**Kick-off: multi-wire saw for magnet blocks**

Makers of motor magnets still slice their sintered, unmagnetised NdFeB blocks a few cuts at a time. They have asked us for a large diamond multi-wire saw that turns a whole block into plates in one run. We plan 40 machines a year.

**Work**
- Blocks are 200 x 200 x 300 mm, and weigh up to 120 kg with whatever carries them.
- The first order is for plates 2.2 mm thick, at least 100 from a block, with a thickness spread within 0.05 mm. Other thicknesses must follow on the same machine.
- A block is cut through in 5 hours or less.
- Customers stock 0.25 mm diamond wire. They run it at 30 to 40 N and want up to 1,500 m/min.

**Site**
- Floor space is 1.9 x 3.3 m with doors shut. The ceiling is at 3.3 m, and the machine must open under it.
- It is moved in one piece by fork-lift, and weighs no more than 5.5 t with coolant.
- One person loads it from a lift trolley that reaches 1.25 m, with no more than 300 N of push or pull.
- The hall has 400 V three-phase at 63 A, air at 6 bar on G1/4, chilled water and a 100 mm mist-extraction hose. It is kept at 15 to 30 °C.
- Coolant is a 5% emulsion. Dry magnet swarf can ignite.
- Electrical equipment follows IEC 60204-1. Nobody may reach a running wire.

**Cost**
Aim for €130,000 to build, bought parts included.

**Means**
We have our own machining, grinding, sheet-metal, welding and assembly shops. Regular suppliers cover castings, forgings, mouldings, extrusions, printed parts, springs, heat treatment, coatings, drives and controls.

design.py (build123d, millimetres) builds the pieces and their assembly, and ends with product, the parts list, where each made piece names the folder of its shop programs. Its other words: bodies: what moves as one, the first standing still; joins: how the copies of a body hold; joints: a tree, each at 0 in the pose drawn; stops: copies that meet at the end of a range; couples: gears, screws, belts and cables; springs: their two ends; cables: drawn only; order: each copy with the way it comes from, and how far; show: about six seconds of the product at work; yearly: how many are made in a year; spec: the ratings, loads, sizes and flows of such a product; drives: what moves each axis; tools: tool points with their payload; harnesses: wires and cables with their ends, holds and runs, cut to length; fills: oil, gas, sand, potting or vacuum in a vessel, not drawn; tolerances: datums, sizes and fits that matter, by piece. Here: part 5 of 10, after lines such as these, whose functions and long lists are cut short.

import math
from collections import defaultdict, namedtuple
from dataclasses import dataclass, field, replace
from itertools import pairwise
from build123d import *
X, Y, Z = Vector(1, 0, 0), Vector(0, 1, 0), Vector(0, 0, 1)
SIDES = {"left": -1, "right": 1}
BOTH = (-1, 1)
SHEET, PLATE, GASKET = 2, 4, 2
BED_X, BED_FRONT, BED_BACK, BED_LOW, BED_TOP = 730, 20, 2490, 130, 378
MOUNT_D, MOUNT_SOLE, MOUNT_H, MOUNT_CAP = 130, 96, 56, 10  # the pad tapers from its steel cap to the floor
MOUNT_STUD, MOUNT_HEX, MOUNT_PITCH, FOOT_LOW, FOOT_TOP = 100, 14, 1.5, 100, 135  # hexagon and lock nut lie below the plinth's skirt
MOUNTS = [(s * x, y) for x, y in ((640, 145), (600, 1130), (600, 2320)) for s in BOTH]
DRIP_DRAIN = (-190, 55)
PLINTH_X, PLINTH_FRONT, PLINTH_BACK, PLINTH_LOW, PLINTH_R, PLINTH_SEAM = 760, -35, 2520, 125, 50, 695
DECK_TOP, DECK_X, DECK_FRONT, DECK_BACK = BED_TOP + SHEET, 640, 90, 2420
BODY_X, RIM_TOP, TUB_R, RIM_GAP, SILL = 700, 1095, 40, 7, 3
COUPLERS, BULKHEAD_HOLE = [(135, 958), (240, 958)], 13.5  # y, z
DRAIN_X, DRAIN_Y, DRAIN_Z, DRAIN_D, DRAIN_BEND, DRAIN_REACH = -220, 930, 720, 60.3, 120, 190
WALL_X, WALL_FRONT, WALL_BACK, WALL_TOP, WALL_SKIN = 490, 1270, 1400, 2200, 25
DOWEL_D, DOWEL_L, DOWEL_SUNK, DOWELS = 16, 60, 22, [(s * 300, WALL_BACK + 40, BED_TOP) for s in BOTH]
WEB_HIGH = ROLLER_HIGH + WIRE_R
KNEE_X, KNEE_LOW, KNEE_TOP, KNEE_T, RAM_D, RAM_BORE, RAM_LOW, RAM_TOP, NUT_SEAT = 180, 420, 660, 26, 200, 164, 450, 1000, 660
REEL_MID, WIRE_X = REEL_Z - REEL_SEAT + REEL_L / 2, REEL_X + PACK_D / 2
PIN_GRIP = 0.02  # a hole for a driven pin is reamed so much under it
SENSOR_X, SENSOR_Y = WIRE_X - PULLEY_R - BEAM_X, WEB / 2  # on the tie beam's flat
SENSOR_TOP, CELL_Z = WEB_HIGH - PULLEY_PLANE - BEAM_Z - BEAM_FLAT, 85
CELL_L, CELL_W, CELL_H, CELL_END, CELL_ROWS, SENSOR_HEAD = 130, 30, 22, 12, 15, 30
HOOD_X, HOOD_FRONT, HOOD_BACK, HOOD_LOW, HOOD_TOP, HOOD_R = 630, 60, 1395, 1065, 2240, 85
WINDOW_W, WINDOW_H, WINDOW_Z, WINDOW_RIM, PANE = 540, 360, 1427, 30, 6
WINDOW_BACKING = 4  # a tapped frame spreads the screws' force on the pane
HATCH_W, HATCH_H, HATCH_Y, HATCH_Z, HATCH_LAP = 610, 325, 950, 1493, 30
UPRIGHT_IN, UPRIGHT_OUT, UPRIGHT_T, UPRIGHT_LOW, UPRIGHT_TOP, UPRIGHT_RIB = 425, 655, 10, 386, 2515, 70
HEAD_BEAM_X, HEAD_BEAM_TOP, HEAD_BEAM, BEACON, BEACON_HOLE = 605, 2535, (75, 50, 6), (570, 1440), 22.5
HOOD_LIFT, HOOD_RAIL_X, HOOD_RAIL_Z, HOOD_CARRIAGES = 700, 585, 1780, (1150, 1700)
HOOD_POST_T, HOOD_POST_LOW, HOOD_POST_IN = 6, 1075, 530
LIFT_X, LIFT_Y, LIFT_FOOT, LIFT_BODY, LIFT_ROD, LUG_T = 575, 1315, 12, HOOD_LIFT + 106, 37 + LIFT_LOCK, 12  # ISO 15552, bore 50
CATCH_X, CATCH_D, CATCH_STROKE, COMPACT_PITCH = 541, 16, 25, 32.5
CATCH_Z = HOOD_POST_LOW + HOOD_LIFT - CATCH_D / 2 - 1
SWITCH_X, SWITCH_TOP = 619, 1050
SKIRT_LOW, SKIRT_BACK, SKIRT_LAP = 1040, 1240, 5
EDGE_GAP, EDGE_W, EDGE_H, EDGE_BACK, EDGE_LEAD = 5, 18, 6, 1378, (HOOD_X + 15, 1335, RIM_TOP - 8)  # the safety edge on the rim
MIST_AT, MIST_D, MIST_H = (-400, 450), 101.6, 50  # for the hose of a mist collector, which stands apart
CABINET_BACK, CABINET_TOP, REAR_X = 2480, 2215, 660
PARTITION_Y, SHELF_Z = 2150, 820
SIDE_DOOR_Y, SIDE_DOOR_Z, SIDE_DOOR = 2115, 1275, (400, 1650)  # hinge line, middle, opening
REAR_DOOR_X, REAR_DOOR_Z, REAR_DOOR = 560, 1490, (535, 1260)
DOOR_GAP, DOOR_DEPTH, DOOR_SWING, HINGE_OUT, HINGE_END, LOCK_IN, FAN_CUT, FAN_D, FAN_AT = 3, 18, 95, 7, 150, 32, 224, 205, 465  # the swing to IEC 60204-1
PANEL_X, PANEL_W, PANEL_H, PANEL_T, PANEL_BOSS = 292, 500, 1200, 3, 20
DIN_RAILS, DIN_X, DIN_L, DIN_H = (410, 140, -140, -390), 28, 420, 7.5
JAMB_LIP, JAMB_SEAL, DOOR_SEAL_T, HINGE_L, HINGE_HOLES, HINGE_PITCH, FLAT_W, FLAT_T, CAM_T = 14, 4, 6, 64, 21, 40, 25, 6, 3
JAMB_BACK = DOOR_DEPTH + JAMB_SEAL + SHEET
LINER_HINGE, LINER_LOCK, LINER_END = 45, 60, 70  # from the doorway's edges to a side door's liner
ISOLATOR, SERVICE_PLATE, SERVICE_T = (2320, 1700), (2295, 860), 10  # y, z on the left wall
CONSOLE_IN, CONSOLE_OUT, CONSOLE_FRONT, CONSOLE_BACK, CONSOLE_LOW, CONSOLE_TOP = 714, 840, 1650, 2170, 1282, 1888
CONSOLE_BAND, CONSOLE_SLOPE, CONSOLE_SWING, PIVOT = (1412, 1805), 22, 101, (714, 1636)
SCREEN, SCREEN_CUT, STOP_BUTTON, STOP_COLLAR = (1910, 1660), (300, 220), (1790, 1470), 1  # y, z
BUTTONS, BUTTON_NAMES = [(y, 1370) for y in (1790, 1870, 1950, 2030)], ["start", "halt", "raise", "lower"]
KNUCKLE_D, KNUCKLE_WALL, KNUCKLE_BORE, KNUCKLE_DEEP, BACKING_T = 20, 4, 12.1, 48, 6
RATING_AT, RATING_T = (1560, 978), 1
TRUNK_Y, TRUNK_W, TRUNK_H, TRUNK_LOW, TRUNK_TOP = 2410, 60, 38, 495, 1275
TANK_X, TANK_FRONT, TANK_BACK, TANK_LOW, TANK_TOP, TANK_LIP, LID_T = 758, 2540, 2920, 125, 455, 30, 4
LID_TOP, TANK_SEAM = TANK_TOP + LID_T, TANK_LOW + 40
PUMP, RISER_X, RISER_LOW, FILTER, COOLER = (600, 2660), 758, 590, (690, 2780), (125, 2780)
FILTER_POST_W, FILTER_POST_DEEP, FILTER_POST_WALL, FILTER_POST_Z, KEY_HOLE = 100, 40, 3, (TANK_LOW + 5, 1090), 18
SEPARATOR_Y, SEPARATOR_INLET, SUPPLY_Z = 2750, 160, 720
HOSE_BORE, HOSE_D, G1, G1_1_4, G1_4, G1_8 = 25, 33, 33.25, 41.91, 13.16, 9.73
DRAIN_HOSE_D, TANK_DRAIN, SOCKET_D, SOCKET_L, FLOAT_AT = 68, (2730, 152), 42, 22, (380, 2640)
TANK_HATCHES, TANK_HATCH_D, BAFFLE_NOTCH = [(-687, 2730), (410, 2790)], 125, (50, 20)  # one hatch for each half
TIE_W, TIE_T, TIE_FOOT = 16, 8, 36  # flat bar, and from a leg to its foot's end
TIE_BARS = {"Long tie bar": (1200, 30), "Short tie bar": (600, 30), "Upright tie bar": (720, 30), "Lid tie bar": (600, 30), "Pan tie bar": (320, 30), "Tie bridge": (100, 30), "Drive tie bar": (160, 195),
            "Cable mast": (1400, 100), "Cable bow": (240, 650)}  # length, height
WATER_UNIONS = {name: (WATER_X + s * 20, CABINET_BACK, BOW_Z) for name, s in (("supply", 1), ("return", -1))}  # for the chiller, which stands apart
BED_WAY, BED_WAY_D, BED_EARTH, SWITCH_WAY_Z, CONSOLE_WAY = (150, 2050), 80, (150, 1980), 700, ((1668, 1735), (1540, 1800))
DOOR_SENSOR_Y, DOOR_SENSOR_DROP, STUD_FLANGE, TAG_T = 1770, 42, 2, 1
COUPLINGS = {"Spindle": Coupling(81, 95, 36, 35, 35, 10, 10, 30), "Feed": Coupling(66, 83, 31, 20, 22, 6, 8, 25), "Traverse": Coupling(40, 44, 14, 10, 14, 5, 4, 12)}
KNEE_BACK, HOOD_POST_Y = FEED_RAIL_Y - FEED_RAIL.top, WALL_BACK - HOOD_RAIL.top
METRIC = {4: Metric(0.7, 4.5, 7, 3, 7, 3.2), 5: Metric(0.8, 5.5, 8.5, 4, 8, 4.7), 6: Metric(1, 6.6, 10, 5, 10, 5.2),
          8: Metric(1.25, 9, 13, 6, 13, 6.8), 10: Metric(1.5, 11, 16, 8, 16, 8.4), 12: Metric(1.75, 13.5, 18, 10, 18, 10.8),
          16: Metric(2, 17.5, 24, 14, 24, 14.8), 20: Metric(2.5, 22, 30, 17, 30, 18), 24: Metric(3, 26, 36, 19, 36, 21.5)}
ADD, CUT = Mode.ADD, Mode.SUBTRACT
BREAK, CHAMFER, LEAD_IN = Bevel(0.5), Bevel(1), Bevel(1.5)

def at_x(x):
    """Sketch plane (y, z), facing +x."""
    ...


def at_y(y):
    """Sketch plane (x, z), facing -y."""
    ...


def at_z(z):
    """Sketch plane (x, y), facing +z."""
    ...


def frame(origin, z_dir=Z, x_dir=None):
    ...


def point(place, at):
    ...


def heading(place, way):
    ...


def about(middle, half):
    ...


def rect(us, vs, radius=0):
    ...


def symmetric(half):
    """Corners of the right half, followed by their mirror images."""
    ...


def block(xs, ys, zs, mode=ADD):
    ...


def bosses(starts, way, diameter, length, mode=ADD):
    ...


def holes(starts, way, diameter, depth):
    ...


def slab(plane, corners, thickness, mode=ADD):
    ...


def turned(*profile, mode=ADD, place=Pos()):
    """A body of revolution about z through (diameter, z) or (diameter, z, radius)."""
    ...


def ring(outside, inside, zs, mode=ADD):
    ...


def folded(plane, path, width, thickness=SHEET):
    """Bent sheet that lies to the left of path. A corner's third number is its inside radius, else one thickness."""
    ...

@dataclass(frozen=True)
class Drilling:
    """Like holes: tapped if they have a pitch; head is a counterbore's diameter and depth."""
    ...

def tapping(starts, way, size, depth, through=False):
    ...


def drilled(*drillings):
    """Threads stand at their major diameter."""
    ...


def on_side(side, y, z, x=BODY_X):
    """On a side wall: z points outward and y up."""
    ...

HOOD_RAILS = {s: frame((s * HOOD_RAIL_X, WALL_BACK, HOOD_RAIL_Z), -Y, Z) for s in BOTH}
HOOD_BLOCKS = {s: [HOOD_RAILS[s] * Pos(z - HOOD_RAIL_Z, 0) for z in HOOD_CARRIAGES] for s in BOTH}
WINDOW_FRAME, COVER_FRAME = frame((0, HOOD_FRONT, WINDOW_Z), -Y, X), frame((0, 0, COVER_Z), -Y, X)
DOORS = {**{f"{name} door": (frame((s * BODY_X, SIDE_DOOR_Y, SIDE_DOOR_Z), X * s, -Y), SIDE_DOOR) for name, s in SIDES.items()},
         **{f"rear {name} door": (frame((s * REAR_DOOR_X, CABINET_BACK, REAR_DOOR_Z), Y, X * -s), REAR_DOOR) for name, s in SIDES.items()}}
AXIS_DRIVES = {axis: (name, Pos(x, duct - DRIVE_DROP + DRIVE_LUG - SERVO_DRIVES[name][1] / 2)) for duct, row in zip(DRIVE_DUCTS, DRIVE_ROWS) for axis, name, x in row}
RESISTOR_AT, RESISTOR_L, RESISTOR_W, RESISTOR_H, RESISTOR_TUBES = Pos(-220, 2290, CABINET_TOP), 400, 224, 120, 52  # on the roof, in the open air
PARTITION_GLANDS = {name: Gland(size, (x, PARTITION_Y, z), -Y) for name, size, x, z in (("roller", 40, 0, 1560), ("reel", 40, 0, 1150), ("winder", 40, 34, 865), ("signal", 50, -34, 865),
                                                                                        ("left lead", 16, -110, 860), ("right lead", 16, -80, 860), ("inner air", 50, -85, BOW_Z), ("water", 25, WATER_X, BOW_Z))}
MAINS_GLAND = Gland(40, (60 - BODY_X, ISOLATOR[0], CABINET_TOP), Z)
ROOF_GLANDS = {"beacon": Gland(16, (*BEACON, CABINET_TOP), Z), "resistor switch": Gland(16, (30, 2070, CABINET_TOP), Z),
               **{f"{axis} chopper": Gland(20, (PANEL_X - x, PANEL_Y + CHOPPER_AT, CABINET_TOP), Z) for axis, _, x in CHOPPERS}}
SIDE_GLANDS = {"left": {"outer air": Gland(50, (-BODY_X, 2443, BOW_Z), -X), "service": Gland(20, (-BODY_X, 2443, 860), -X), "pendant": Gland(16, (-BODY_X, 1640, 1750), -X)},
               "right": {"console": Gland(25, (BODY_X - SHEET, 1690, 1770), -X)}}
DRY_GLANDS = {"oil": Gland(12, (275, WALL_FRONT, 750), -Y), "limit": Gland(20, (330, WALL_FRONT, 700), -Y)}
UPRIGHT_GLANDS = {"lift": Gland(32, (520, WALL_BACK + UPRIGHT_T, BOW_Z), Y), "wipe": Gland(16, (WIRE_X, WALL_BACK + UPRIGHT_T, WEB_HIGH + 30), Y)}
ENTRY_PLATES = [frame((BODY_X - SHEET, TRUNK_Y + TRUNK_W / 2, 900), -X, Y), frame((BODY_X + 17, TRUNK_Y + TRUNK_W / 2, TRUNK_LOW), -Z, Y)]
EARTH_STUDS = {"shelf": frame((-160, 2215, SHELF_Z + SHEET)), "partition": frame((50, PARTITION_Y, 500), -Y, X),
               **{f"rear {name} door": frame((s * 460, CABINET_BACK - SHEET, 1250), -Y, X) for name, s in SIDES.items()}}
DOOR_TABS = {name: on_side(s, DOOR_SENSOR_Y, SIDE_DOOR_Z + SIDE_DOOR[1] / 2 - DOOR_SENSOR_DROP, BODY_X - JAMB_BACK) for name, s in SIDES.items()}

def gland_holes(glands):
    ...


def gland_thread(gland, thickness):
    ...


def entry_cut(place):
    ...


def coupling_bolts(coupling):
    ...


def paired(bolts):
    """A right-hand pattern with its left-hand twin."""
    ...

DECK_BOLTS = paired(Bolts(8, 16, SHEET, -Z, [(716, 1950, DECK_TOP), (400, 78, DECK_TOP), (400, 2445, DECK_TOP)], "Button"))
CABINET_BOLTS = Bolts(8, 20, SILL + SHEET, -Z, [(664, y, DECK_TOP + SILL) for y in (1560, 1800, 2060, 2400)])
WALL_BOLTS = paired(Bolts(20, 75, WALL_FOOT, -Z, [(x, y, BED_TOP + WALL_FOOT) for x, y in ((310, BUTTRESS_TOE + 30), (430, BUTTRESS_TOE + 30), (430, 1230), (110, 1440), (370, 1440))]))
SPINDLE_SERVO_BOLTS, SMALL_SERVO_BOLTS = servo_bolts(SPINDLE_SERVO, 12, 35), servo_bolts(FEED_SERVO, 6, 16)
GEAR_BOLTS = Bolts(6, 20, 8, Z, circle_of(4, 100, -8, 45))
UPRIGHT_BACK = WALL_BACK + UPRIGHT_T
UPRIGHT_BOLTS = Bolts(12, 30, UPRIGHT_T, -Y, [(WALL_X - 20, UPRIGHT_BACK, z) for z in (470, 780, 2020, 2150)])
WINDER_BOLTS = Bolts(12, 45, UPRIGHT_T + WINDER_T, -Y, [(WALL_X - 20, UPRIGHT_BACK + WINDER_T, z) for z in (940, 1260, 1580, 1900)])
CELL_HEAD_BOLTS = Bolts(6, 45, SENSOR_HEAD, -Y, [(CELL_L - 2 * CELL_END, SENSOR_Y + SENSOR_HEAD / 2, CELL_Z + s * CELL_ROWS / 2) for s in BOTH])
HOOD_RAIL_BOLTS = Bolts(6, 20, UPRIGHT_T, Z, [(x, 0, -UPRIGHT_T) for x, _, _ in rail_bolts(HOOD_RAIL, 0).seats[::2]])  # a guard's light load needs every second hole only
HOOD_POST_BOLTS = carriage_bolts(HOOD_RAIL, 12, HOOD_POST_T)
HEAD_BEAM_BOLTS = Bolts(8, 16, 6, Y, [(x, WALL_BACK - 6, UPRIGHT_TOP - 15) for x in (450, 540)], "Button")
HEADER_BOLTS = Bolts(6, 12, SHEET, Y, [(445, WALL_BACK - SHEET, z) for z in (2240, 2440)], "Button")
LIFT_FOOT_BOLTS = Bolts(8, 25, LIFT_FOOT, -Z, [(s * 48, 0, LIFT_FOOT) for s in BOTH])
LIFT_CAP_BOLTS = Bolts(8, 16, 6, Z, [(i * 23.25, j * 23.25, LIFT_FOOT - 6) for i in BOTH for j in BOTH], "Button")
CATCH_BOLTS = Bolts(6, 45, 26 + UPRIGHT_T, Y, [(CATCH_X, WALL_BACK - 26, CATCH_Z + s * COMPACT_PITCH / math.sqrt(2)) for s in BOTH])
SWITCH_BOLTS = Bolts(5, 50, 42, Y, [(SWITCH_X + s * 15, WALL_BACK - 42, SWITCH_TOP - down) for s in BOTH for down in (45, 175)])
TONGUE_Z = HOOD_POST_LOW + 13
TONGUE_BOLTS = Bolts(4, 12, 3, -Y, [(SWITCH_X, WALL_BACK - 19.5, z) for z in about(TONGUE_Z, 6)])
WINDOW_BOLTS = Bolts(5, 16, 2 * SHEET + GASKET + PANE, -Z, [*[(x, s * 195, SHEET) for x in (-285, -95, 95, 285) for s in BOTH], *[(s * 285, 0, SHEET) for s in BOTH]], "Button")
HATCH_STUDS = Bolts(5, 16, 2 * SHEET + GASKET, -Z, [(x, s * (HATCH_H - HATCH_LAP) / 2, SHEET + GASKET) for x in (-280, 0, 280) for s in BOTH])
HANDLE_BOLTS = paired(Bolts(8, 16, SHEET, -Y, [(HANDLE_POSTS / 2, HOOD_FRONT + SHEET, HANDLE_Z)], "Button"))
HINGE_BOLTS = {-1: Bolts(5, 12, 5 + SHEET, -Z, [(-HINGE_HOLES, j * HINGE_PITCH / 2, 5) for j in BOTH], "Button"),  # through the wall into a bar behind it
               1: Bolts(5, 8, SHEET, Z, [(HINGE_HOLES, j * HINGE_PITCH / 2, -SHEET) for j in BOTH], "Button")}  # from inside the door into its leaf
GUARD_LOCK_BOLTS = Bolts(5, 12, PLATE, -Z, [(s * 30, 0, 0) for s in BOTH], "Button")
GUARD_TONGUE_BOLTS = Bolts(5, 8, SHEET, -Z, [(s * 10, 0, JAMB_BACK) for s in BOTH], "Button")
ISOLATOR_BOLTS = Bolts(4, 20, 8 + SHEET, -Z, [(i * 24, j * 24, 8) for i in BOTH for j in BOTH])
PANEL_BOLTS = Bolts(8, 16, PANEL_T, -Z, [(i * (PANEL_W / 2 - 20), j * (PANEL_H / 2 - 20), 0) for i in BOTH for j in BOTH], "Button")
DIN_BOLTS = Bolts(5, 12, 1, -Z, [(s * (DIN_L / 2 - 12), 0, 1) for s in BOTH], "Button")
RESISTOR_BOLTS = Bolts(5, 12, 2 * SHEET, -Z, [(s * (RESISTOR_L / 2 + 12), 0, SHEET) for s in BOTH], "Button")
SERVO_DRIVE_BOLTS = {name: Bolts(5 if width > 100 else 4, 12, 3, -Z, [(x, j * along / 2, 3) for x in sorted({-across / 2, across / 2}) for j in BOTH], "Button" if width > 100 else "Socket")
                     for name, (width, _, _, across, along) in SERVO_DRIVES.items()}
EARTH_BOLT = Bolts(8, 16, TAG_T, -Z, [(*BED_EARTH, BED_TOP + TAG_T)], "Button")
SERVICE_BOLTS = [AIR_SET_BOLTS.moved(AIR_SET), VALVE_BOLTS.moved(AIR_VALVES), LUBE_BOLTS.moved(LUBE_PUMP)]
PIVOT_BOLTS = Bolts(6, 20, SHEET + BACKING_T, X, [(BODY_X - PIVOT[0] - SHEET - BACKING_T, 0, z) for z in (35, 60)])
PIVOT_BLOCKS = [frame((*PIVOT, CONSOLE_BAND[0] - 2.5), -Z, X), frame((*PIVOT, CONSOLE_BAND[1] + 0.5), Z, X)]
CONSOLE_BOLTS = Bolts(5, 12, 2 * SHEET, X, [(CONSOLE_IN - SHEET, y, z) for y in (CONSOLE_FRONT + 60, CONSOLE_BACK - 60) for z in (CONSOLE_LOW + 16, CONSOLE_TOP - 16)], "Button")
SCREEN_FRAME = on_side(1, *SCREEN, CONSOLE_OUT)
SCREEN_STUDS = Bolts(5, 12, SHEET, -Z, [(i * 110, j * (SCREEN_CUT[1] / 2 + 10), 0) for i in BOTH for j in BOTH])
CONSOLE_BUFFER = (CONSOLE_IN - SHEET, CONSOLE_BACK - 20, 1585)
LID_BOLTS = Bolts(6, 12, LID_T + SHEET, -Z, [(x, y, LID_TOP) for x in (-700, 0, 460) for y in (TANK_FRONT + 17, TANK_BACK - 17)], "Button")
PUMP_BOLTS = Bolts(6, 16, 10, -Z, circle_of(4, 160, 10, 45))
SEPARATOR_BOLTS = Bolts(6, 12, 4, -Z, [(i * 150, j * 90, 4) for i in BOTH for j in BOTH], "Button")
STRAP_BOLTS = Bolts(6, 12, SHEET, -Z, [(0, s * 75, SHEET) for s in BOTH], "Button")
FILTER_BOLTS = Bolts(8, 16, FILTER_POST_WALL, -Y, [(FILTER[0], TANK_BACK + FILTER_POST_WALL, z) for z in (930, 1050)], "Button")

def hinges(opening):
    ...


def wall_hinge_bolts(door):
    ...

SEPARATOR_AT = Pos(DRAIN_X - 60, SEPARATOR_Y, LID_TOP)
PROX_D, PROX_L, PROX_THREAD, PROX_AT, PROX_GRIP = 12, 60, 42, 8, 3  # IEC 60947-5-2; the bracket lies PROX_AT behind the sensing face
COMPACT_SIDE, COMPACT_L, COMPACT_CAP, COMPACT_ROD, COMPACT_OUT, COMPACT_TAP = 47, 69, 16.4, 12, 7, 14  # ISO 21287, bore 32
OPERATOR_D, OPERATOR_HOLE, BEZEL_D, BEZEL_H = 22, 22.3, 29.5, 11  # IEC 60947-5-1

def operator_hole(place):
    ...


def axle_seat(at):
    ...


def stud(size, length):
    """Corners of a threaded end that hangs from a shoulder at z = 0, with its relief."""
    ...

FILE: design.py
def make_sensor_head():
    with BuildPart() as head:
        block((CELL_L - 2 * CELL_END - 12, SENSOR_X + 15), about(SENSOR_Y, SENSOR_HEAD / 2), (CELL_Z - 17, SENSOR_TOP))
        CELL_HEAD_BOLTS.clear()
        drilled(axle_seat((SENSOR_X, SENSOR_Y, SENSOR_TOP)))
    return head.part


# ---------------------------------------------------------------- Hood and its lift
HATCHES = [on_side(s, HATCH_Y, HATCH_Z, HOOD_X) for s in BOTH]


def make_hood_shell():
    inside = HOOD_R - SHEET
    with BuildPart() as shell:
        folded(at_z(HOOD_LOW), [(-HOOD_X, HOOD_BACK), (-HOOD_X, HOOD_FRONT, inside), (HOOD_X, HOOD_FRONT, inside), (HOOD_X, HOOD_BACK)], HOOD_TOP - SHEET - HOOD_LOW)
        slab(at_y(HOOD_FRONT + SHEET), rect(about(0, WINDOW_W / 2), about(WINDOW_Z, WINDOW_H / 2), 3), SHEET, CUT)
        slab(at_x(-HOOD_X), rect(about(HATCH_Y, HATCH_W / 2 - HATCH_LAP), about(HATCH_Z, HATCH_H / 2 - HATCH_LAP), 10), 2 * HOOD_X, CUT)
        for pattern in (WINDOW_BOLTS.moved(WINDOW_FRAME), HANDLE_BOLTS, *map(HATCH_STUDS.moved, HATCHES)):
            pattern.clear()
    return shell.part


def make_hood_roof():
    """Its rear edge stands back, to pass the rails."""
    with BuildPart() as roof:
        slab(at_z(HOOD_TOP - SHEET), symmetric([(HOOD_X, HOOD_FRONT, HOOD_R), (HOOD_X, HOOD_POST_Y + 12)]), SHEET)
        holes([(*MIST_AT, HOOD_TOP)], -Z, MIST_D - 2 * SHEET, SHEET)
    return roof.part


def make_mist_spigot():
    with BuildPart() as spigot:
        ring(MIST_D, MIST_D - 2 * SHEET, (0, MIST_H))
    return spigot.part


def round_hood(zs, inside, outside, back):
    """A strip round the hood's front and sides, between two distances from its skin."""
    x, y, radius = HOOD_X + outside, HOOD_FRONT - outside, HOOD_R + inside
    folded(at_z(zs[0]), [(-x, back), (-x, y, radius), (x, y, radius), (x, back)], zs[1] - zs[0], outside - inside)


def make_hood_skirt():
    """A soft lip on the hood's lower edge; it dips into the pan."""
    with BuildPart() as skirt:
        round_hood((SKIRT_LOW, HOOD_LOW + SKIRT_LAP), -2 * SHEET, SHEET, SKIRT_BACK)
        with BuildPart(mode=CUT):
            round_hood((HOOD_LOW, HOOD_LOW + SKIRT_LAP), -SHEET, 0, SKIRT_BACK)
    return skirt.part


def make_safety_edge():
    """Whatever lies on the rim under the hood presses it, and the hood goes back up."""
    with BuildPart() as edge:
        round_hood((RIM_TOP, RIM_TOP + EDGE_H), EDGE_GAP, EDGE_GAP + EDGE_W, EDGE_BACK)
        bosses([EDGE_LEAD], Z, 7, 8)
    return edge.part


def make_hood_post(side):
    with BuildPart() as post:
        folded(at_z(HOOD_POST_LOW), [(HOOD_X - SHEET, HOOD_POST_Y - 80), (HOOD_X - SHEET, HOOD_POST_Y, 9), (HOOD_POST_IN, HOOD_POST_Y)], HOOD_TOP - SHEET - HOOD_POST_LOW, HOOD_POST_T)
        HOOD_POST_BOLTS.moved(*HOOD_BLOCKS[1]).clear()
        if side < 0:
            mirror(about=Plane.YZ, mode=Mode.REPLACE)
    return post.part


def make_hood_lug():
    x, y = HOOD_X - SHEET - HOOD_POST_T - LIFT_X, HOOD_POST_Y - HOOD_POST_T - LIFT_Y
    with BuildPart() as lug:
        slab(at_z(-LUG_T / 2), [(-30, -30, 12), (x, -30), (x, y - 10), (x - 10, y), (-30, y)], LUG_T)
        Hole(9)
    return lug.part


def make_hood_stiffener():
    with BuildPart() as bar:
        block(about(0, 540), (0, 6), (0, 40))
    return bar.part


def make_tongue_block():
    with BuildPart() as spacer:
        block(about(SWITCH_X, HOOD_X - SHEET - SWITCH_X), (HOOD_POST_Y, WALL_BACK - 22.5), (HOOD_POST_LOW, HOOD_POST_LOW + 26))
        TONGUE_BOLTS.tap()
    return spacer.part


def make_window_layer(z, thickness, opening=True):
    """Frame, gasket or pane, from z outward."""
    with BuildPart() as layer:
        slab(at_z(z), rect(about(0, WINDOW_W / 2 + WINDOW_RIM), about(0, WINDOW_H / 2 + WINDOW_RIM), 5), thickness)
        if opening:
            slab(at_z(z), rect(about(0, WINDOW_W / 2), about(0, WINDOW_H / 2), 3), thickness, CUT)
        WINDOW_BOLTS.clear()
    return layer.part


def make_window_backing():
    with BuildPart() as backing:
        inner = at_z(SHEET - WINDOW_BOLTS.grip - WINDOW_BACKING)
        slab(inner, rect(about(0, WINDOW_W / 2 + WINDOW_RIM), about(0, WINDOW_H / 2 + WINDOW_RIM), 5), WINDOW_BACKING)
        slab(inner, rect(about(0, WINDOW_W / 2), about(0, WINDOW_H / 2), 3), WINDOW_BACKING, CUT)
        WINDOW_BOLTS.tap(through=WINDOW_BACKING)
    return backing.part


def make_side_hatch():
    with BuildPart() as hatch:
        slab(at_z(GASKET), rect(about(0, HATCH_W / 2), about(0, HATCH_H / 2), 8), SHEET)
        holes(HATCH_STUDS.seats, -Z, HATCH_STUDS.size, SHEET)
    return hatch.part


def make_hatch_gasket():
    with BuildPart() as gasket:
        slab(at_z(0), rect(about(0, HATCH_W / 2), about(0, HATCH_H / 2), 8), GASKET)
        slab(at_z(0), rect(about(0, HATCH_W / 2 - HATCH_LAP), about(0, HATCH_H / 2 - HATCH_LAP), 10), GASKET, CUT)
        HATCH_STUDS.clear()
    return gasket.part


UPRIGHT_THREADS = [HEAD_BEAM_BOLTS, HEADER_BOLTS, SWITCH_BOLTS]
UPRIGHT_GLAND_THREADS = [gland_thread(gland, UPRIGHT_T) for gland in UPRIGHT_GLANDS.values()]
UPRIGHT_DRILLED = [HOOD_RAIL_BOLTS.moved(HOOD_RAILS[1]), replace(CATCH_BOLTS, grip=UPRIGHT_T, seats=CATCH_BOLTS.along(CATCH_BOLTS.grip - UPRIGHT_T))]


def make_upright():
    """Drawn as the right one; turned about z it is the left."""
    with BuildPart() as upright:
        slab(at_y(UPRIGHT_BACK), rect((UPRIGHT_IN, UPRIGHT_OUT), (UPRIGHT_LOW, UPRIGHT_TOP)), UPRIGHT_T)
        for z in (2305, 2445):  # sling slots, with tie holes below, between and above them
            slab(at_y(UPRIGHT_BACK), rect(about(626, 9), about(z, 36), 8), UPRIGHT_T, CUT)
        holes([(630, WALL_BACK, z) for z in (2248, 2375, 2498)], Y, 12, UPRIGHT_T)
        holes([(WIRE_X, WALL_BACK, WEB_HIGH)], Y, 20, UPRIGHT_T)
        holes([(SWITCH_X, WALL_BACK, SWITCH_WAY_Z)], Y, 28, UPRIGHT_T)
        drilled(*UPRIGHT_GLAND_THREADS)
        holes([(CATCH_X, WALL_BACK, CATCH_Z)], Y, CATCH_D + 1, UPRIGHT_T)
        slab(at_y(UPRIGHT_BACK), rect(about(SWITCH_X, 5), about(TONGUE_Z, 11), 4), UPRIGHT_T, CUT)  # way for the switch tongue's screws
        for pattern in (UPRIGHT_BOLTS, WINDER_BOLTS, *UPRIGHT_DRILLED):
            pattern.clear()
        for pattern in UPRIGHT_THREADS:
            pattern.tap(through=UPRIGHT_T)
    return upright.part


def make_upright_rib():
    with BuildPart() as rib:
        block(about(0, UPRIGHT_T / 2), (0, UPRIGHT_RIB), (UPRIGHT_LOW, UPRIGHT_TOP))
    return rib.part


def make_head_beam():
    wide, high, wall = HEAD_BEAM
    angle = [(WALL_BACK - wall + y, HEAD_BEAM_TOP - z) for y, z in ((0, 0), (0, high), (wall, high), (wall, wall), (wide, wall), (wide, 0))]
    with BuildPart() as beam:
        slab(at_x(-HEAD_BEAM_X), angle, 2 * HEAD_BEAM_X)
        paired(HEAD_BEAM_BOLTS).clear()
        holes([(*BEACON, HEAD_BEAM_TOP)], -Z, BEACON_HOLE, wall)
    return beam.part


def make_header_sheet():
    with BuildPart() as header:
        slab(at_y(WALL_BACK), rect(about(0, HOOD_RAIL_X - 16), (WALL_TOP + 1, HEAD_BEAM_TOP - 51), 3), SHEET)
        paired(HEADER_BOLTS).clear()
    return header.part


def make_hood_seal():
    with BuildPart() as seal:
        block(about(0, 21), (-20, 0), (RIM_TOP + 2, CABINET_TOP - 5))
    return seal.part


LIFT_FOOT_HOLES, LIFT_PILOT = [LIFT_FOOT_BOLTS.clearances(), LIFT_CAP_BOLTS.clearances(LIFT_FOOT - LIFT_CAP_BOLTS.grip)], 40.2


def make_lift_foot():
    with BuildPart() as foot:
        slab(at_z(0), rect(about(0, 60), about(0, 35), 5), LIFT_FOOT)
        Hole(LIFT_PILOT / 2)
        drilled(*LIFT_FOOT_HOLES)
    return foot.part


CATCH_HOLES = [Drilling([(CATCH_X, WALL_BACK, CATCH_Z)], -Y, CATCH_D, 33, True, reamed=True), replace(CATCH_BOLTS, grip=CATCH_BOLTS.grip - UPRIGHT_T).clearances(7)]
CATCH_STUD = 11


def make_catch_guide():
    with BuildPart() as guide:
        slab(at_y(WALL_BACK), rect(about(CATCH_X, 15), about(CATCH_Z, 32), 4), CATCH_HOLES[0].depth)
        drilled(*CATCH_HOLES)
    return guide.part


def make_catch_bolt():
    with BuildPart() as bolt:
        turned(*stud(8, CATCH_STUD), (CATCH_D - 0.1, 0, BREAK), (CATCH_D - 0.1, 36, CHAMFER), (0, 36), place=Pos(0, 0, COMPACT_OUT))
    return bolt.part


# ---------------------------------------------------------------- Cabinet and doors
CABINET_EAVES = CABINET_TOP - SHEET


def doorway(name):
    place, opening = DOORS[name]
    slab(Plane(place).offset(-SHEET), rect((0, opening[0]), about(0, opening[1] / 2), 2), SHEET, CUT)
    wall_hinge_bolts(name).clear()

def hose_ways(y):
    holes([(DRAIN_X, y, LID_TOP + SEPARATOR_INLET)], Y, 76, SHEET)
    holes([(0, y, SUPPLY_Z)], Y, 40, SHEET)


def make_cabinet_side(name):
    with BuildPart() as side:
        folded(at_z(DECK_TOP), [(UPRIGHT_OUT + 2, WALL_BACK), (BODY_X, WALL_BACK), (BODY_X, CABINET_BACK), (REAR_X, CABINET_BACK)], CABINET_EAVES - DECK_TOP)
        if name == "left":
            mirror(about=Plane.YZ, mode=Mode.REPLACE)
            holes([(-BODY_X, *ISOLATOR)], X, OPERATOR_HOLE, SHEET)
            ISOLATOR_BOLTS.moved(on_side(-1, *ISOLATOR)).clear()
        else:
            PIVOT_BOLTS.moved(*PIVOT_BLOCKS).clear()
            entry_cut(ENTRY_PLATES[0])
        gland_holes(SIDE_GLANDS[name])
        doorway(f"{name} door")
    return side.part


def make_cabinet_rear():
    with BuildPart() as rear:
        block(about(0, REAR_X), (CABINET_BACK - SHEET, CABINET_BACK), (DECK_TOP, CABINET_EAVES))
        for name in SIDES:
            doorway(f"rear {name} door")
        hose_ways(CABINET_BACK - SHEET)
        holes(WATER_UNIONS.values(), -Y, BULKHEAD_HOLE, SHEET)
    return rear.part


def make_cabinet_roof():
    rib_in, rib_out, rib_back = UPRIGHT_OUT - UPRIGHT_T - 6, UPRIGHT_OUT + 2, UPRIGHT_BACK + UPRIGHT_RIB + 2
    with BuildPart() as roof:
        slab(at_z(CABINET_EAVES), symmetric([(UPRIGHT_IN - 2, WALL_BACK + 1), (UPRIGHT_IN - 2, UPRIGHT_BACK + 3), (rib_in, UPRIGHT_BACK + 3), (rib_in, rib_back), (rib_out, rib_back),
                                             (rib_out, WALL_BACK), (BODY_X, WALL_BACK, 4), (BODY_X, CABINET_BACK, 4)]), SHEET)
        with BuildSketch(at_z(CABINET_EAVES)):  # vents over the motors
            with Locations((0, 1850)), GridLocations(140, 24, 3, 10):
                SlotOverall(120, 8)
        extrude(amount=SHEET, mode=CUT)
        gland_holes({**ROOF_GLANDS, "mains": MAINS_GLAND})
        RESISTOR_BOLTS.moved(RESISTOR_AT).clinch()
    return roof.part


def make_partition():
    inside = BODY_X - SHEET
    with BuildPart() as partition:
        block(about(0, inside), (PARTITION_Y, PARTITION_Y + SHEET), (DECK_TOP + 8, CABINET_EAVES))
        hose_ways(PARTITION_Y)
        gland_holes(PARTITION_GLANDS)
        for s in BOTH:  # hand holes
            slab(at_y(PARTITION_Y + SHEET), rect(about(s * 620, 68), (440, 660), 20), SHEET, CUT)
    return partition.part


def make_cabinet_shelf():
    with BuildPart() as shelf:
        slab(at_z(SHELF_Z), rect(about(0, BODY_X - SHEET), (PARTITION_Y + SHEET, CABINET_BACK - SHEET), 3), SHEET)
    return shelf.part


def make_cabinet_sill():
    with BuildPart() as sill:
        block((648, BODY_X - SHEET), (1500, CABINET_BACK - 10), (DECK_TOP, DECK_TOP + SILL))
        CABINET_BOLTS.clear()
    return sill.part


def make_cable_trunk():
    """It ends above the deck; the cables leave by its folded floor, and hang in a drip loop."""
    face, back, bend = BODY_X + TRUNK_H, TRUNK_Y + TRUNK_W, 2 * SHEET
    with BuildPart() as trunk:
        folded(at_z(TRUNK_LOW + bend), [(BODY_X, TRUNK_Y), (face, TRUNK_Y), (face, back), (BODY_X, back)], TRUNK_TOP - TRUNK_LOW - bend)
        folded(at_y(back - bend), [(BODY_X + 0.5, TRUNK_LOW), (face, TRUNK_LOW), (face, TRUNK_TOP)], TRUNK_W - 2 * bend)
        entry_cut(ENTRY_PLATES[1])
    return trunk.part


def make_rating_plate():
    with BuildPart() as plate:
        slab(at_z(0), rect(about(0, 145), about(0, 66), 5), RATING_T)
    return plate.part


def make_door(opening, side=None):
    """A tray, flush with the wall; its rim presses into the seal all round. The welds that shut its corners are left out."""
    (x0, x1), y, bend = (DOOR_GAP, opening[0] - DOOR_GAP), opening[1] / 2 - DOOR_GAP, 2 * SHEET
    with BuildPart() as door:
        folded(at_y(y - bend), [(x1, -DOOR_DEPTH), (x1, 0), (x0, 0), (x0, -DOOR_DEPTH)], 2 * (y - bend))
        folded(at_x(x0 + bend), [(y, -DOOR_DEPTH), (y, 0), (-y, 0), (-y, -DOOR_DEPTH)], x1 - x0 - 2 * bend)
        holes([(opening[0] - LOCK_IN, 0, 0)], -Z, 19.2, SHEET)
        HINGE_BOLTS[1].moved(*hinges(opening)).clear()
        if opening == REAR_DOOR:
            for s in BOTH:
                block(about(opening[0] / 2, FAN_CUT / 2), about(s * FAN_AT, FAN_CUT / 2), (-SHEET, 0), CUT)
        else:
            GUARD_TONGUE_BOLTS.moved(DOORS[f"{side} door"][0].inverse() * DOOR_TABS[side]).clear()
    return door.part


def make_door_liner():
    """Stitch welded into a side door, it closes the tray to a box, which does not twist away from the guard lock."""
    x0, x1, y = LINER_HINGE, SIDE_DOOR[0] - LINER_LOCK, SIDE_DOOR[1] / 2 - LINER_END
    with BuildPart() as liner:
        folded(at_y(y), [(x0, -SHEET), (x0, -DOOR_DEPTH), (x1, -DOOR_DEPTH), (x1, -SHEET)], 2 * y)
    return liner.part


def make_mullion_rib():
    """On edge behind the strip between the rear doors, on which both locks bear."""
    with BuildPart() as rib:
        block(about(0, FLAT_T / 2), (-FLAT_W, 0), about(0, REAR_DOOR[1] / 2 + 30))
    return rib.part


def hinge_bar_bolts(opening):
    return HINGE_BOLTS[-1].moved(*hinges(opening))


def make_hinge_bar(opening):
    """Welded behind a doorway's edge; it takes the hinges' screws."""
    with BuildPart() as bar:
        block((-5 - FLAT_W, -5), about(0, opening[1] / 2), (-SHEET - FLAT_T, -SHEET))
        hinge_bar_bolts(opening).tap(through=FLAT_T)
    return bar.part


def inside_doorway(opening, margin):
    return rect((margin, opening[0] - margin), about(0, opening[1] / 2 - margin), 3)


def make_door_jamb(opening):
    """A frame with a gutter, welded behind the wall all round a doorway. The welds that shut its corners are left out."""
    bend = 2 * SHEET
    (x0, x1), y = (-bend, opening[0] + bend), opening[1] / 2 + bend
    with BuildPart() as jamb:
        folded(at_y(y - bend), [(x0, -SHEET), (x0, -JAMB_BACK), (x1, -JAMB_BACK), (x1, -SHEET)], opening[1])
        folded(at_x(0), [(-y, -SHEET), (-y, -JAMB_BACK), (y, -JAMB_BACK), (y, -SHEET)], opening[0])
        slab(at_z(-JAMB_BACK), inside_doorway(opening, JAMB_LIP), SHEET, CUT)
    return jamb.part


def make_door_seal(opening):
    """One closed frame of EPDM sponge, which the door squeezes by a third."""
    with BuildPart() as seal:
        slab(at_z(SHEET - JAMB_BACK), inside_doorway(opening, 0.5), DOOR_SEAL_T)
        slab(at_z(SHEET - JAMB_BACK), inside_doorway(opening, JAMB_LIP - 1), DOOR_SEAL_T, CUT)
    return seal.part


BOSS_THREAD = tapping([(0, 0, 0)], -Z, PANEL_BOLTS.size, PANEL_BOSS, True)


def make_panel_boss():
    with BuildPart() as boss:
        turned((0, -PANEL_BOSS), (30, -PANEL_BOSS), (30, 0, BREAK), (0, 0))
        drilled(BOSS_THREAD)
    return boss.part


DRIVE_PANEL_BOLTS = [SERVO_DRIVE_BOLTS[name].moved(place) for name, place in AXIS_DRIVES.values()]
CONTROL_PANEL_BOLTS = [DIN_BOLTS.moved(*[Pos(DIN_X, y) for y in DIN_RAILS])]


def make_panel(patterns):
    with BuildPart() as panel:
        slab(at_z(-PANEL_T), rect(about(0, PANEL_W / 2), about(0, PANEL_H / 2), 5), PANEL_T)
        PANEL_BOLTS.clear()
        for pattern in patterns:
            pattern.tap(through=PANEL_T)
    return panel.part


def make_tie_bar(name):
    """Flat bar, bent to a hat and welded on by its feet; cables are tied along it."""
    length, height = TIE_BARS[name]
    inside, under = (length - TIE_T) / 2, height - TIE_T / 2
    with BuildPart() as bar:
        folded(at_y(TIE_W / 2), symmetric([(-length / 2 - TIE_FOOT, 0), (-inside, 0), (-inside, under)]), TIE_W, TIE_T)
    return bar.part


def make_sensor_tab():
    """Across the jamb's upper corner; the guard lock hangs behind it."""
    with BuildPart() as tab:
        slab(at_z(-PLATE), rect(about(0, 53), (-30, DOOR_SENSOR_DROP - 2), 4), PLATE)
        slab(at_z(-PLATE), rect(about(0, 19), about(0, 10), 3), PLATE, CUT)
        GUARD_LOCK_BOLTS.clear()
    return tab.part


def make_service_plate():
    """Carries the air set, the valves and the oil pump."""
    with BuildPart() as plate:
        slab(at_z(0), rect(about(0, 115), about(0, 400), 8), SERVICE_T)
        for pattern in SERVICE_BOLTS:
            pattern.tap(through=SERVICE_T)
    return plate.part


# ---------------------------------------------------------------- Console
CONSOLE_SECTION = [(CONSOLE_IN, CONSOLE_LOW), (CONSOLE_OUT, CONSOLE_LOW), (CONSOLE_OUT, CONSOLE_BAND[1]), (CONSOLE_OUT - CONSOLE_SLOPE, CONSOLE_TOP), (CONSOLE_IN, CONSOLE_TOP)]


def make_console_shell():
    with BuildPart() as shell:
        folded(at_y(CONSOLE_BACK - SHEET), [(CONSOLE_IN, CONSOLE_LOW + 28), *CONSOLE_SECTION, (CONSOLE_IN, CONSOLE_TOP - 28)], CONSOLE_BACK - CONSOLE_FRONT - 2 * SHEET)
        block((CONSOLE_OUT - SHEET, CONSOLE_OUT), about(SCREEN[0], SCREEN_CUT[0] / 2), about(SCREEN[1], SCREEN_CUT[1] / 2), CUT)
        SCREEN_STUDS.moved(SCREEN_FRAME).clear()
        for at in (STOP_BUTTON, *BUTTONS):
            operator_hole(on_side(1, *at, CONSOLE_OUT))
        CONSOLE_BOLTS.clinch()
    return shell.part


def make_console_end():
    with BuildPart() as end:
        slab(at_y(SHEET), [(x, z, 2 * SHEET) for x, z in CONSOLE_SECTION], SHEET)
    return end.part


def make_console_back():
    with BuildPart() as back:
        slab(at_x(CONSOLE_IN - SHEET), rect((CONSOLE_FRONT + 4, CONSOLE_BACK), (CONSOLE_LOW + 4, CONSOLE_TOP - 4), 4), SHEET)
        CONSOLE_BOLTS.clear()
        holes([CONSOLE_BUFFER], X, METRIC[5].clear, SHEET)
        slab(at_x(CONSOLE_IN - SHEET), rect(*CONSOLE_WAY, 20), SHEET, CUT)
    return back.part


def make_console_leaf():
    with BuildPart() as leaf:
        block((PIVOT[0] - 3, CONSOLE_OUT - 2), (CONSOLE_FRONT - PLATE, CONSOLE_FRONT), CONSOLE_BAND)
    return leaf.part


def make_console_knuckle():
    with BuildPart() as knuckle:
        ring(KNUCKLE_D, KNUCKLE_D - 2 * KNUCKLE_WALL, CONSOLE_BAND)
        for z, way in zip(CONSOLE_BAND, (Z, -Z)):
            holes([(0, 0, z)], way, KNUCKLE_BORE, KNUCKLE_DEEP)
    return knuckle.part


PIVOT_HOLE, PIVOT_R = Drilling([(0, 0, 0)], Z, 12 - PIN_GRIP, 22, reamed=True), 8


def make_pivot_block():
    with BuildPart() as pivot:
        slab(at_z(0), [(BODY_X - PIVOT[0], -10), (10, -10, PIVOT_R), (10, 10, PIVOT_R), (BODY_X - PIVOT[0], 10)], 72)
        drilled(PIVOT_HOLE, PIVOT_BOLTS.threads())
    return pivot.part


def make_pivot_backing():
    """A post behind the wall, from sill to roof: it takes the weight of the console as that swings out."""
    with BuildPart() as backing:
        block((BODY_X - SHEET - BACKING_T, BODY_X - SHEET), (PIVOT[1] - 70, PIVOT[1] + 30), (DECK_TOP + 10, CABINET_EAVES - 10))
        PIVOT_BOLTS.moved(*PIVOT_BLOCKS).clear()
    return backing.part


# ---------------------------------------------------------------- Coolant tank
def make_tank_trough():
    """Front wall and floor, with an upstand to which the back is welded."""
    section = [(TANK_FRONT + TANK_LIP, TANK_TOP), (TANK_FRONT, TANK_TOP), (TANK_FRONT, TANK_LOW), (TANK_BACK, TANK_LOW), (TANK_BACK, TANK_SEAM)]
    with BuildPart() as trough:
        folded(at_x(-TANK_X), section, 2 * TANK_X)
        LID_BOLTS.clinch()
    return trough.part


def make_tank_back():
    with BuildPart() as back:
        folded(at_x(-TANK_X), [(TANK_BACK, TANK_SEAM), (TANK_BACK, TANK_TOP), (TANK_BACK - TANK_LIP, TANK_TOP)], 2 * TANK_X)
        LID_BOLTS.clinch()
    return back.part


def make_tank_end(drained=False):
    with BuildPart() as end:
        slab(at_x(-SHEET / 2), rect((TANK_FRONT, TANK_BACK), (TANK_LOW, TANK_TOP), 2 * SHEET), SHEET)
        if drained:
            holes([(-SHEET / 2, *TANK_DRAIN)], X, SOCKET_D - 6, SHEET)
    return end.part


def make_tank_socket():
    """Weld-on half coupling, G1."""
    with BuildPart() as socket:
        turned((G1, 0), (SOCKET_D, 0), (SOCKET_D, SOCKET_L, BREAK), (G1, SOCKET_L))
    return socket.part


def make_tank_baffle():
    with BuildPart() as baffle:
        slab(at_x(-SHEET / 2), rect((TANK_FRONT + SHEET, TANK_BACK - SHEET), (TANK_LOW + SHEET, TANK_LOW + 200), SHEET), SHEET)
        block(about(0, SHEET), about(TANK_DRAIN[0], BAFFLE_NOTCH[0] / 2), (TANK_LOW, TANK_LOW + SHEET + BAFFLE_NOTCH[1]), CUT)  # the pump's half drains through it
    return baffle.part


def make_tank_skid():
    with BuildPart() as skid:
        folded(at_y(TANK_BACK - 10), [(-30, 0), (30, 0, 6), (30, TANK_LOW, 6), (-30, TANK_LOW)], TANK_BACK - TANK_FRONT - 20, PLATE)
    return skid.part


LID_THREADS = [PUMP_BOLTS.moved(Pos(*PUMP, LID_TOP)), SEPARATOR_BOLTS.moved(SEPARATOR_AT), STRAP_BOLTS.moved(Pos(*COOLER, LID_TOP))]


def make_tank_lid():
    with BuildPart() as lid:
        slab(at_z(TANK_TOP), rect(about(0, TANK_X + SHEET), (TANK_FRONT, TANK_BACK - 1), 6), LID_T)
        holes([(*PUMP, TANK_TOP)], Z, 140, LID_T)
        holes([(*at, TANK_TOP) for at in TANK_HATCHES], Z, TANK_HATCH_D, LID_T)
        holes([(*FLOAT_AT, TANK_TOP)], Z, SOCKET_D - 6, LID_T)
        holes([point(SEPARATOR_AT, (-80, 0, 0))], -Z, 100, LID_T)
        LID_BOLTS.clear()
        for pattern in LID_THREADS:
            pattern.tap(through=LID_T)
    return lid.part


def make_tank_hatch():
    """A dished lid with a grip across it."""
    plug, rim = TANK_HATCH_D - 1, TANK_HATCH_D + 12
    with BuildPart() as hatch:
        turned((0, -16), (plug, -16, 3), (plug, 0), (rim, 0), (rim, 3, 1), (plug - 6, 3), (plug - 6, -13), (0, -13))
        block(about(0, 2), about(0, plug / 2 - 2), (-13, 3))
    return hatch.part


FILTER_POST_HOLES = [Drilling(FILTER_BOLTS.along(FILTER_POST_WALL), Y, METRIC[FILTER_BOLTS.size].clear, 2 * FILTER_POST_WALL, True),
                     Drilling(FILTER_BOLTS.along(FILTER_POST_WALL - FILTER_POST_DEEP), -Y, KEY_HOLE, 3 * FILTER_POST_WALL, True)]  # screws and key pass the rear wall


def make_filter_post():
    """A box section, welded to the tank's back from floor to lip at the corner, where the end wall braces it. The lid carries none of it."""
    with BuildPart() as post:
        with BuildSketch(at_z(FILTER_POST_Z[0])), Locations((FILTER[0], TANK_BACK + FILTER_POST_DEEP / 2)):
            RectangleRounded(FILTER_POST_W, FILTER_POST_DEEP, 2 * FILTER_POST_WALL)
            RectangleRounded(FILTER_POST_W - 2 * FILTER_POST_WALL, FILTER_POST_DEEP - 2 * FILTER_POST_WALL, FILTER_POST_WALL, mode=CUT)
        extrude(amount=FILTER_POST_Z[1] - FILTER_POST_Z[0])
        drilled(*FILTER_POST_HOLES)
    return post.part


def make_cooler_strap():
    with BuildPart() as strap:
        folded(at_x(-20), [(-90, 0), (-58, 0), (-58, 78), (58, 78), (58, 0), (90, 0)], 40)
        STRAP_BOLTS.clear()
    return strap.part


# ---------------------------------------------------------------- Layout: every copy with its place and body, in the order of assembly
PLACES, BODIES = defaultdict(list), defaultdict(list, frame=[])
JOINS, JOINTS, STOPS, COUPLES, DRIVES = [], [], [], [], []
TAGS = {}  # copies that the wiring calls by name
HERE = Pos()


def copy(piece, place=HERE, body="frame"):
    PLACES[piece].append(place)
    BODIES[body].append(f"{piece}-{len(PLACES[piece])}")
    return BODIES[body][-1]


def join(how, first, *others):
    JOINS.extend([first, other, how] for other in others)


def joint(name, kind, at, axis, on="frame", **more):
    """A joint has the name of the body that it moves."""
    JOINTS.append({"name": name, "type": kind, "on": on, "moves": name, "at": list(at), "axis": list(axis), **more})


def screws(bolts, body):
    return [copy(f"{bolts.head} screw M{bolts.size}x{bolts.length}", frame(seat, -bolts.way), body) for seat in bolts.seats]


class Steps(list):
    def put(self, copies, way=None, travel=0):
        self.append({"put": copies, **({"from": [round(v, 6) for v in way], "travel": travel} if travel else {})})
        return copies

    def add(self, piece, place=HERE, way=None, travel=0, body="frame"):
        return self.put([copy(piece, place, body)], way, travel)[0]

    def weld(self, to, piece, place, way, travel, body="frame"):
        welded = self.add(piece, place, way, travel, body)
        join("weld", welded, to)
        return welded

    def lay(self, piece, how, place=HERE):
        self.append({"put": [copy(piece, place)], "in_place": how})
        return self[-1]["put"][0]

    def lead(self, copies, *moves, **more):
        self.append({"put": copies, "path": [[round(v, 6) for v in move] for move in moves], **more})

    def screw(self, bolts, body="frame", sunk=0):
        return self.put(screws(bolts, body), -bolts.way, bolts.length + sunk + 2)

    def screw_singly(self, bolts, body="frame", sunk=0, then=lambda seat: []):
        """One after the other, where each screw comes from its own side; then gives its further moves."""
        for screw, seat in zip(screws(bolts, body), bolts.seats):
            self.lead([screw], bolts.way * -(bolts.length + sunk + 2), *then(Vector(seat)))

    def screw_round(self, bolts, aside):
        """A circle of screws, each brought in from outside the circle."""
        middle = sum(bolts.along(0), Vector()) / len(bolts.seats)
        self.screw_singly(bolts, then=lambda seat: [(seat - middle).normalized() * aside])

    def screw_rails(self, bolts, rail, carriages, shift):
        """The carriages are pushed along for the screws that they cover."""
        covered = [seat for seat in bolts.seats if any(abs(seat.Z - z) < (rail.block_l + rail.head) / 2 for z in carriages.values())]
        self.screw(replace(bolts, seats=[seat for seat in bolts.seats if seat not in covered]), sunk=rail.sink)
        self.screw(replace(bolts, seats=covered), sunk=rail.sink)
        self[-1]["aside"] = {carriage: [0, 0, shift] for carriage in carriages}

    def nuts(self, bolts, body="frame", kind="Nut"):
        return self.put([copy(f"{kind} M{bolts.size}", frame(at, bolts.way), body) for at in bolts.along(bolts.grip)], bolts.way, 14)

    def clinch(self, sheet, bolts, body="frame"):
        for nut in self.nuts(bolts, body, "Clinch nut"):
            join("press", nut, sheet)

    def elbow(self, tag, piece, port, body="frame"):
        TAGS[tag] = self.add(piece, port, heading(port, Z), 6, body)

    def piston_sensor(self, tag, cylinder, place):
        TAGS[tag] = self.add("Piston sensor", place, heading(place, Z), 10)
        join("snap", TAGS[tag], cylinder)

    def proximity_sensor(self, piece, bracket, reach):
        """Between two nuts; its face stands reach before the bracket's."""
        sensor, back = Steps(), heading(bracket, -Z)
        name = sensor.add(piece, bracket * Pos(0, 0, reach))
        sensor.add("Sensor nut", bracket * frame((0, 0, -PROX_GRIP), -Z), -back, PROX_THREAD)
        self.append({"group": name.lower(), "steps": sensor})
        self.lead([f"@{name.lower()}"], back * 40)
        self.add("Sensor nut", bracket, -back, reach + 2)

    def glands(self, glands, sheet=None):
        """They snap into a sheet, or screw into thicker walls."""
        for name, (size, at, out) in glands.items():
            TAGS[f"{name} gland"] = gland = self.add(f"{'Snap gland' if sheet else 'Gland'} M{size}", frame(at, out), out, 15)
            if sheet:
                join("snap", gland, sheet)

    def tie_bar(self, tag, to, piece, place, body="frame", way=None, travel=20):
        TAGS[tag] = self.weld(to, piece, place, way or heading(place, Z), travel, body)

    def earth_stud(self, tag, sheet, body="frame"):
        TAGS[f"{tag} earth"] = self.weld(sheet, "Earth stud", EARTH_STUDS[tag], heading(EARTH_STUDS[tag], Z), 20, body)

    def earth_nut(self, tag, body="frame"):
        self.add("Earth nut", EARTH_STUDS[tag] * Pos(0, 0, STUD_FLANGE + TAG_T), heading(EARTH_STUDS[tag], Z), 20, body)

    def group(self, name, steps, way, travel):
        self.append({"group": name, "steps": steps})
        self.put([f"@{name}"], way, travel)


def fit_base(order):
    order.add("Bed")
    for k, (x, y) in enumerate(MOUNTS):
        mount = Steps()
        mount.put([copy(f"Mount {part}", Pos(x, y, MOUNT_H)) for part in ("cup", "pad", "stud")])
        mount.add("Mount nut", frame((x, y, FOOT_LOW), -Z), Z, 80)
        order.group(f"mount {k + 1}", mount, -Z, 140)
    order.add("Drain plug", Pos(*DRIP_DRAIN, BED_LOW), -Z, 30)
    plinth, half_turn = Steps(), Pos(0, PLINTH_FRONT + PLINTH_BACK) * Rot(0, 0, 180)
    deck = plinth.add("Plinth deck")
    for piece in ("Plinth side", "Plinth end"):
        for place in (HERE, half_turn):
            plinth.weld(deck, piece, place, -Z, 270)
    order.group("plinth", plinth, Z, 300)
    order.screw(DECK_BOLTS)
    order.add("Spindle wall", HERE, Z, 100)
    order.screw(WALL_BOLTS)
    for dowel in order.put([copy("Wall dowel", Pos(x, y, z - DOWEL_SUNK)) for x, y, z in DOWELS], Z, 70):
        join("press", dowel, "Bed-1", "Spindle wall-1")
    order.glands(DRY_GLANDS)
    TAGS["bed earth"], = order.screw(EARTH_BOLT)


def fit_servo(steps, name, place, bolts, body, axis, turn=0):
    motor = steps.put([copy(f"{name} case", place * Rot(0, 0, turn)), copy(f"{name} shaft", place, body)], heading(place, -Z), 100)
    steps.screw(bolts.moved(place))
    TAGS[f"{axis} servo"] = motor[0]
    return motor


def fit_coupling(steps, name, place, travel, body):
    hubs = Steps()
    coupling = hubs.add(f"{name} coupling", place, body=body)
    hubs.screw(coupling_bolts(COUPLINGS[name]).moved(place), body)
    steps.group(f"{body} coupling", hubs, heading(place, Z), travel)
    return coupling


def fit_gear_motor(steps, name, place, length, ratio, output, rotor):
    motor_at = place * Pos(0, 0, -length)
    _, shaft, hub = steps.put([copy(f"{name} gearbox case", place), copy(f"{name} gearbox shaft", place, output), copy(f"{name} gearbox hub", motor_at, rotor)], heading(place, -Z), 100)
    steps.screw_singly(GEAR_BOLTS.moved(place), sunk=30)
    motor = fit_servo(steps, f"{name} servo", motor_at, SMALL_SERVO_BOLTS, rotor, rotor.removesuffix(" motor"))
    joint(rotor, "hinge", motor_at.position, heading(place, Z))
    COUPLES.append({"follows": rotor, "drive": output, "ratio": ratio, "between": [hub, shaft], "unit": True})
    return shaft, motor


def past_ram(seat):
    return [X * math.copysign(RAM_D / 2, seat.X), Y * -600]
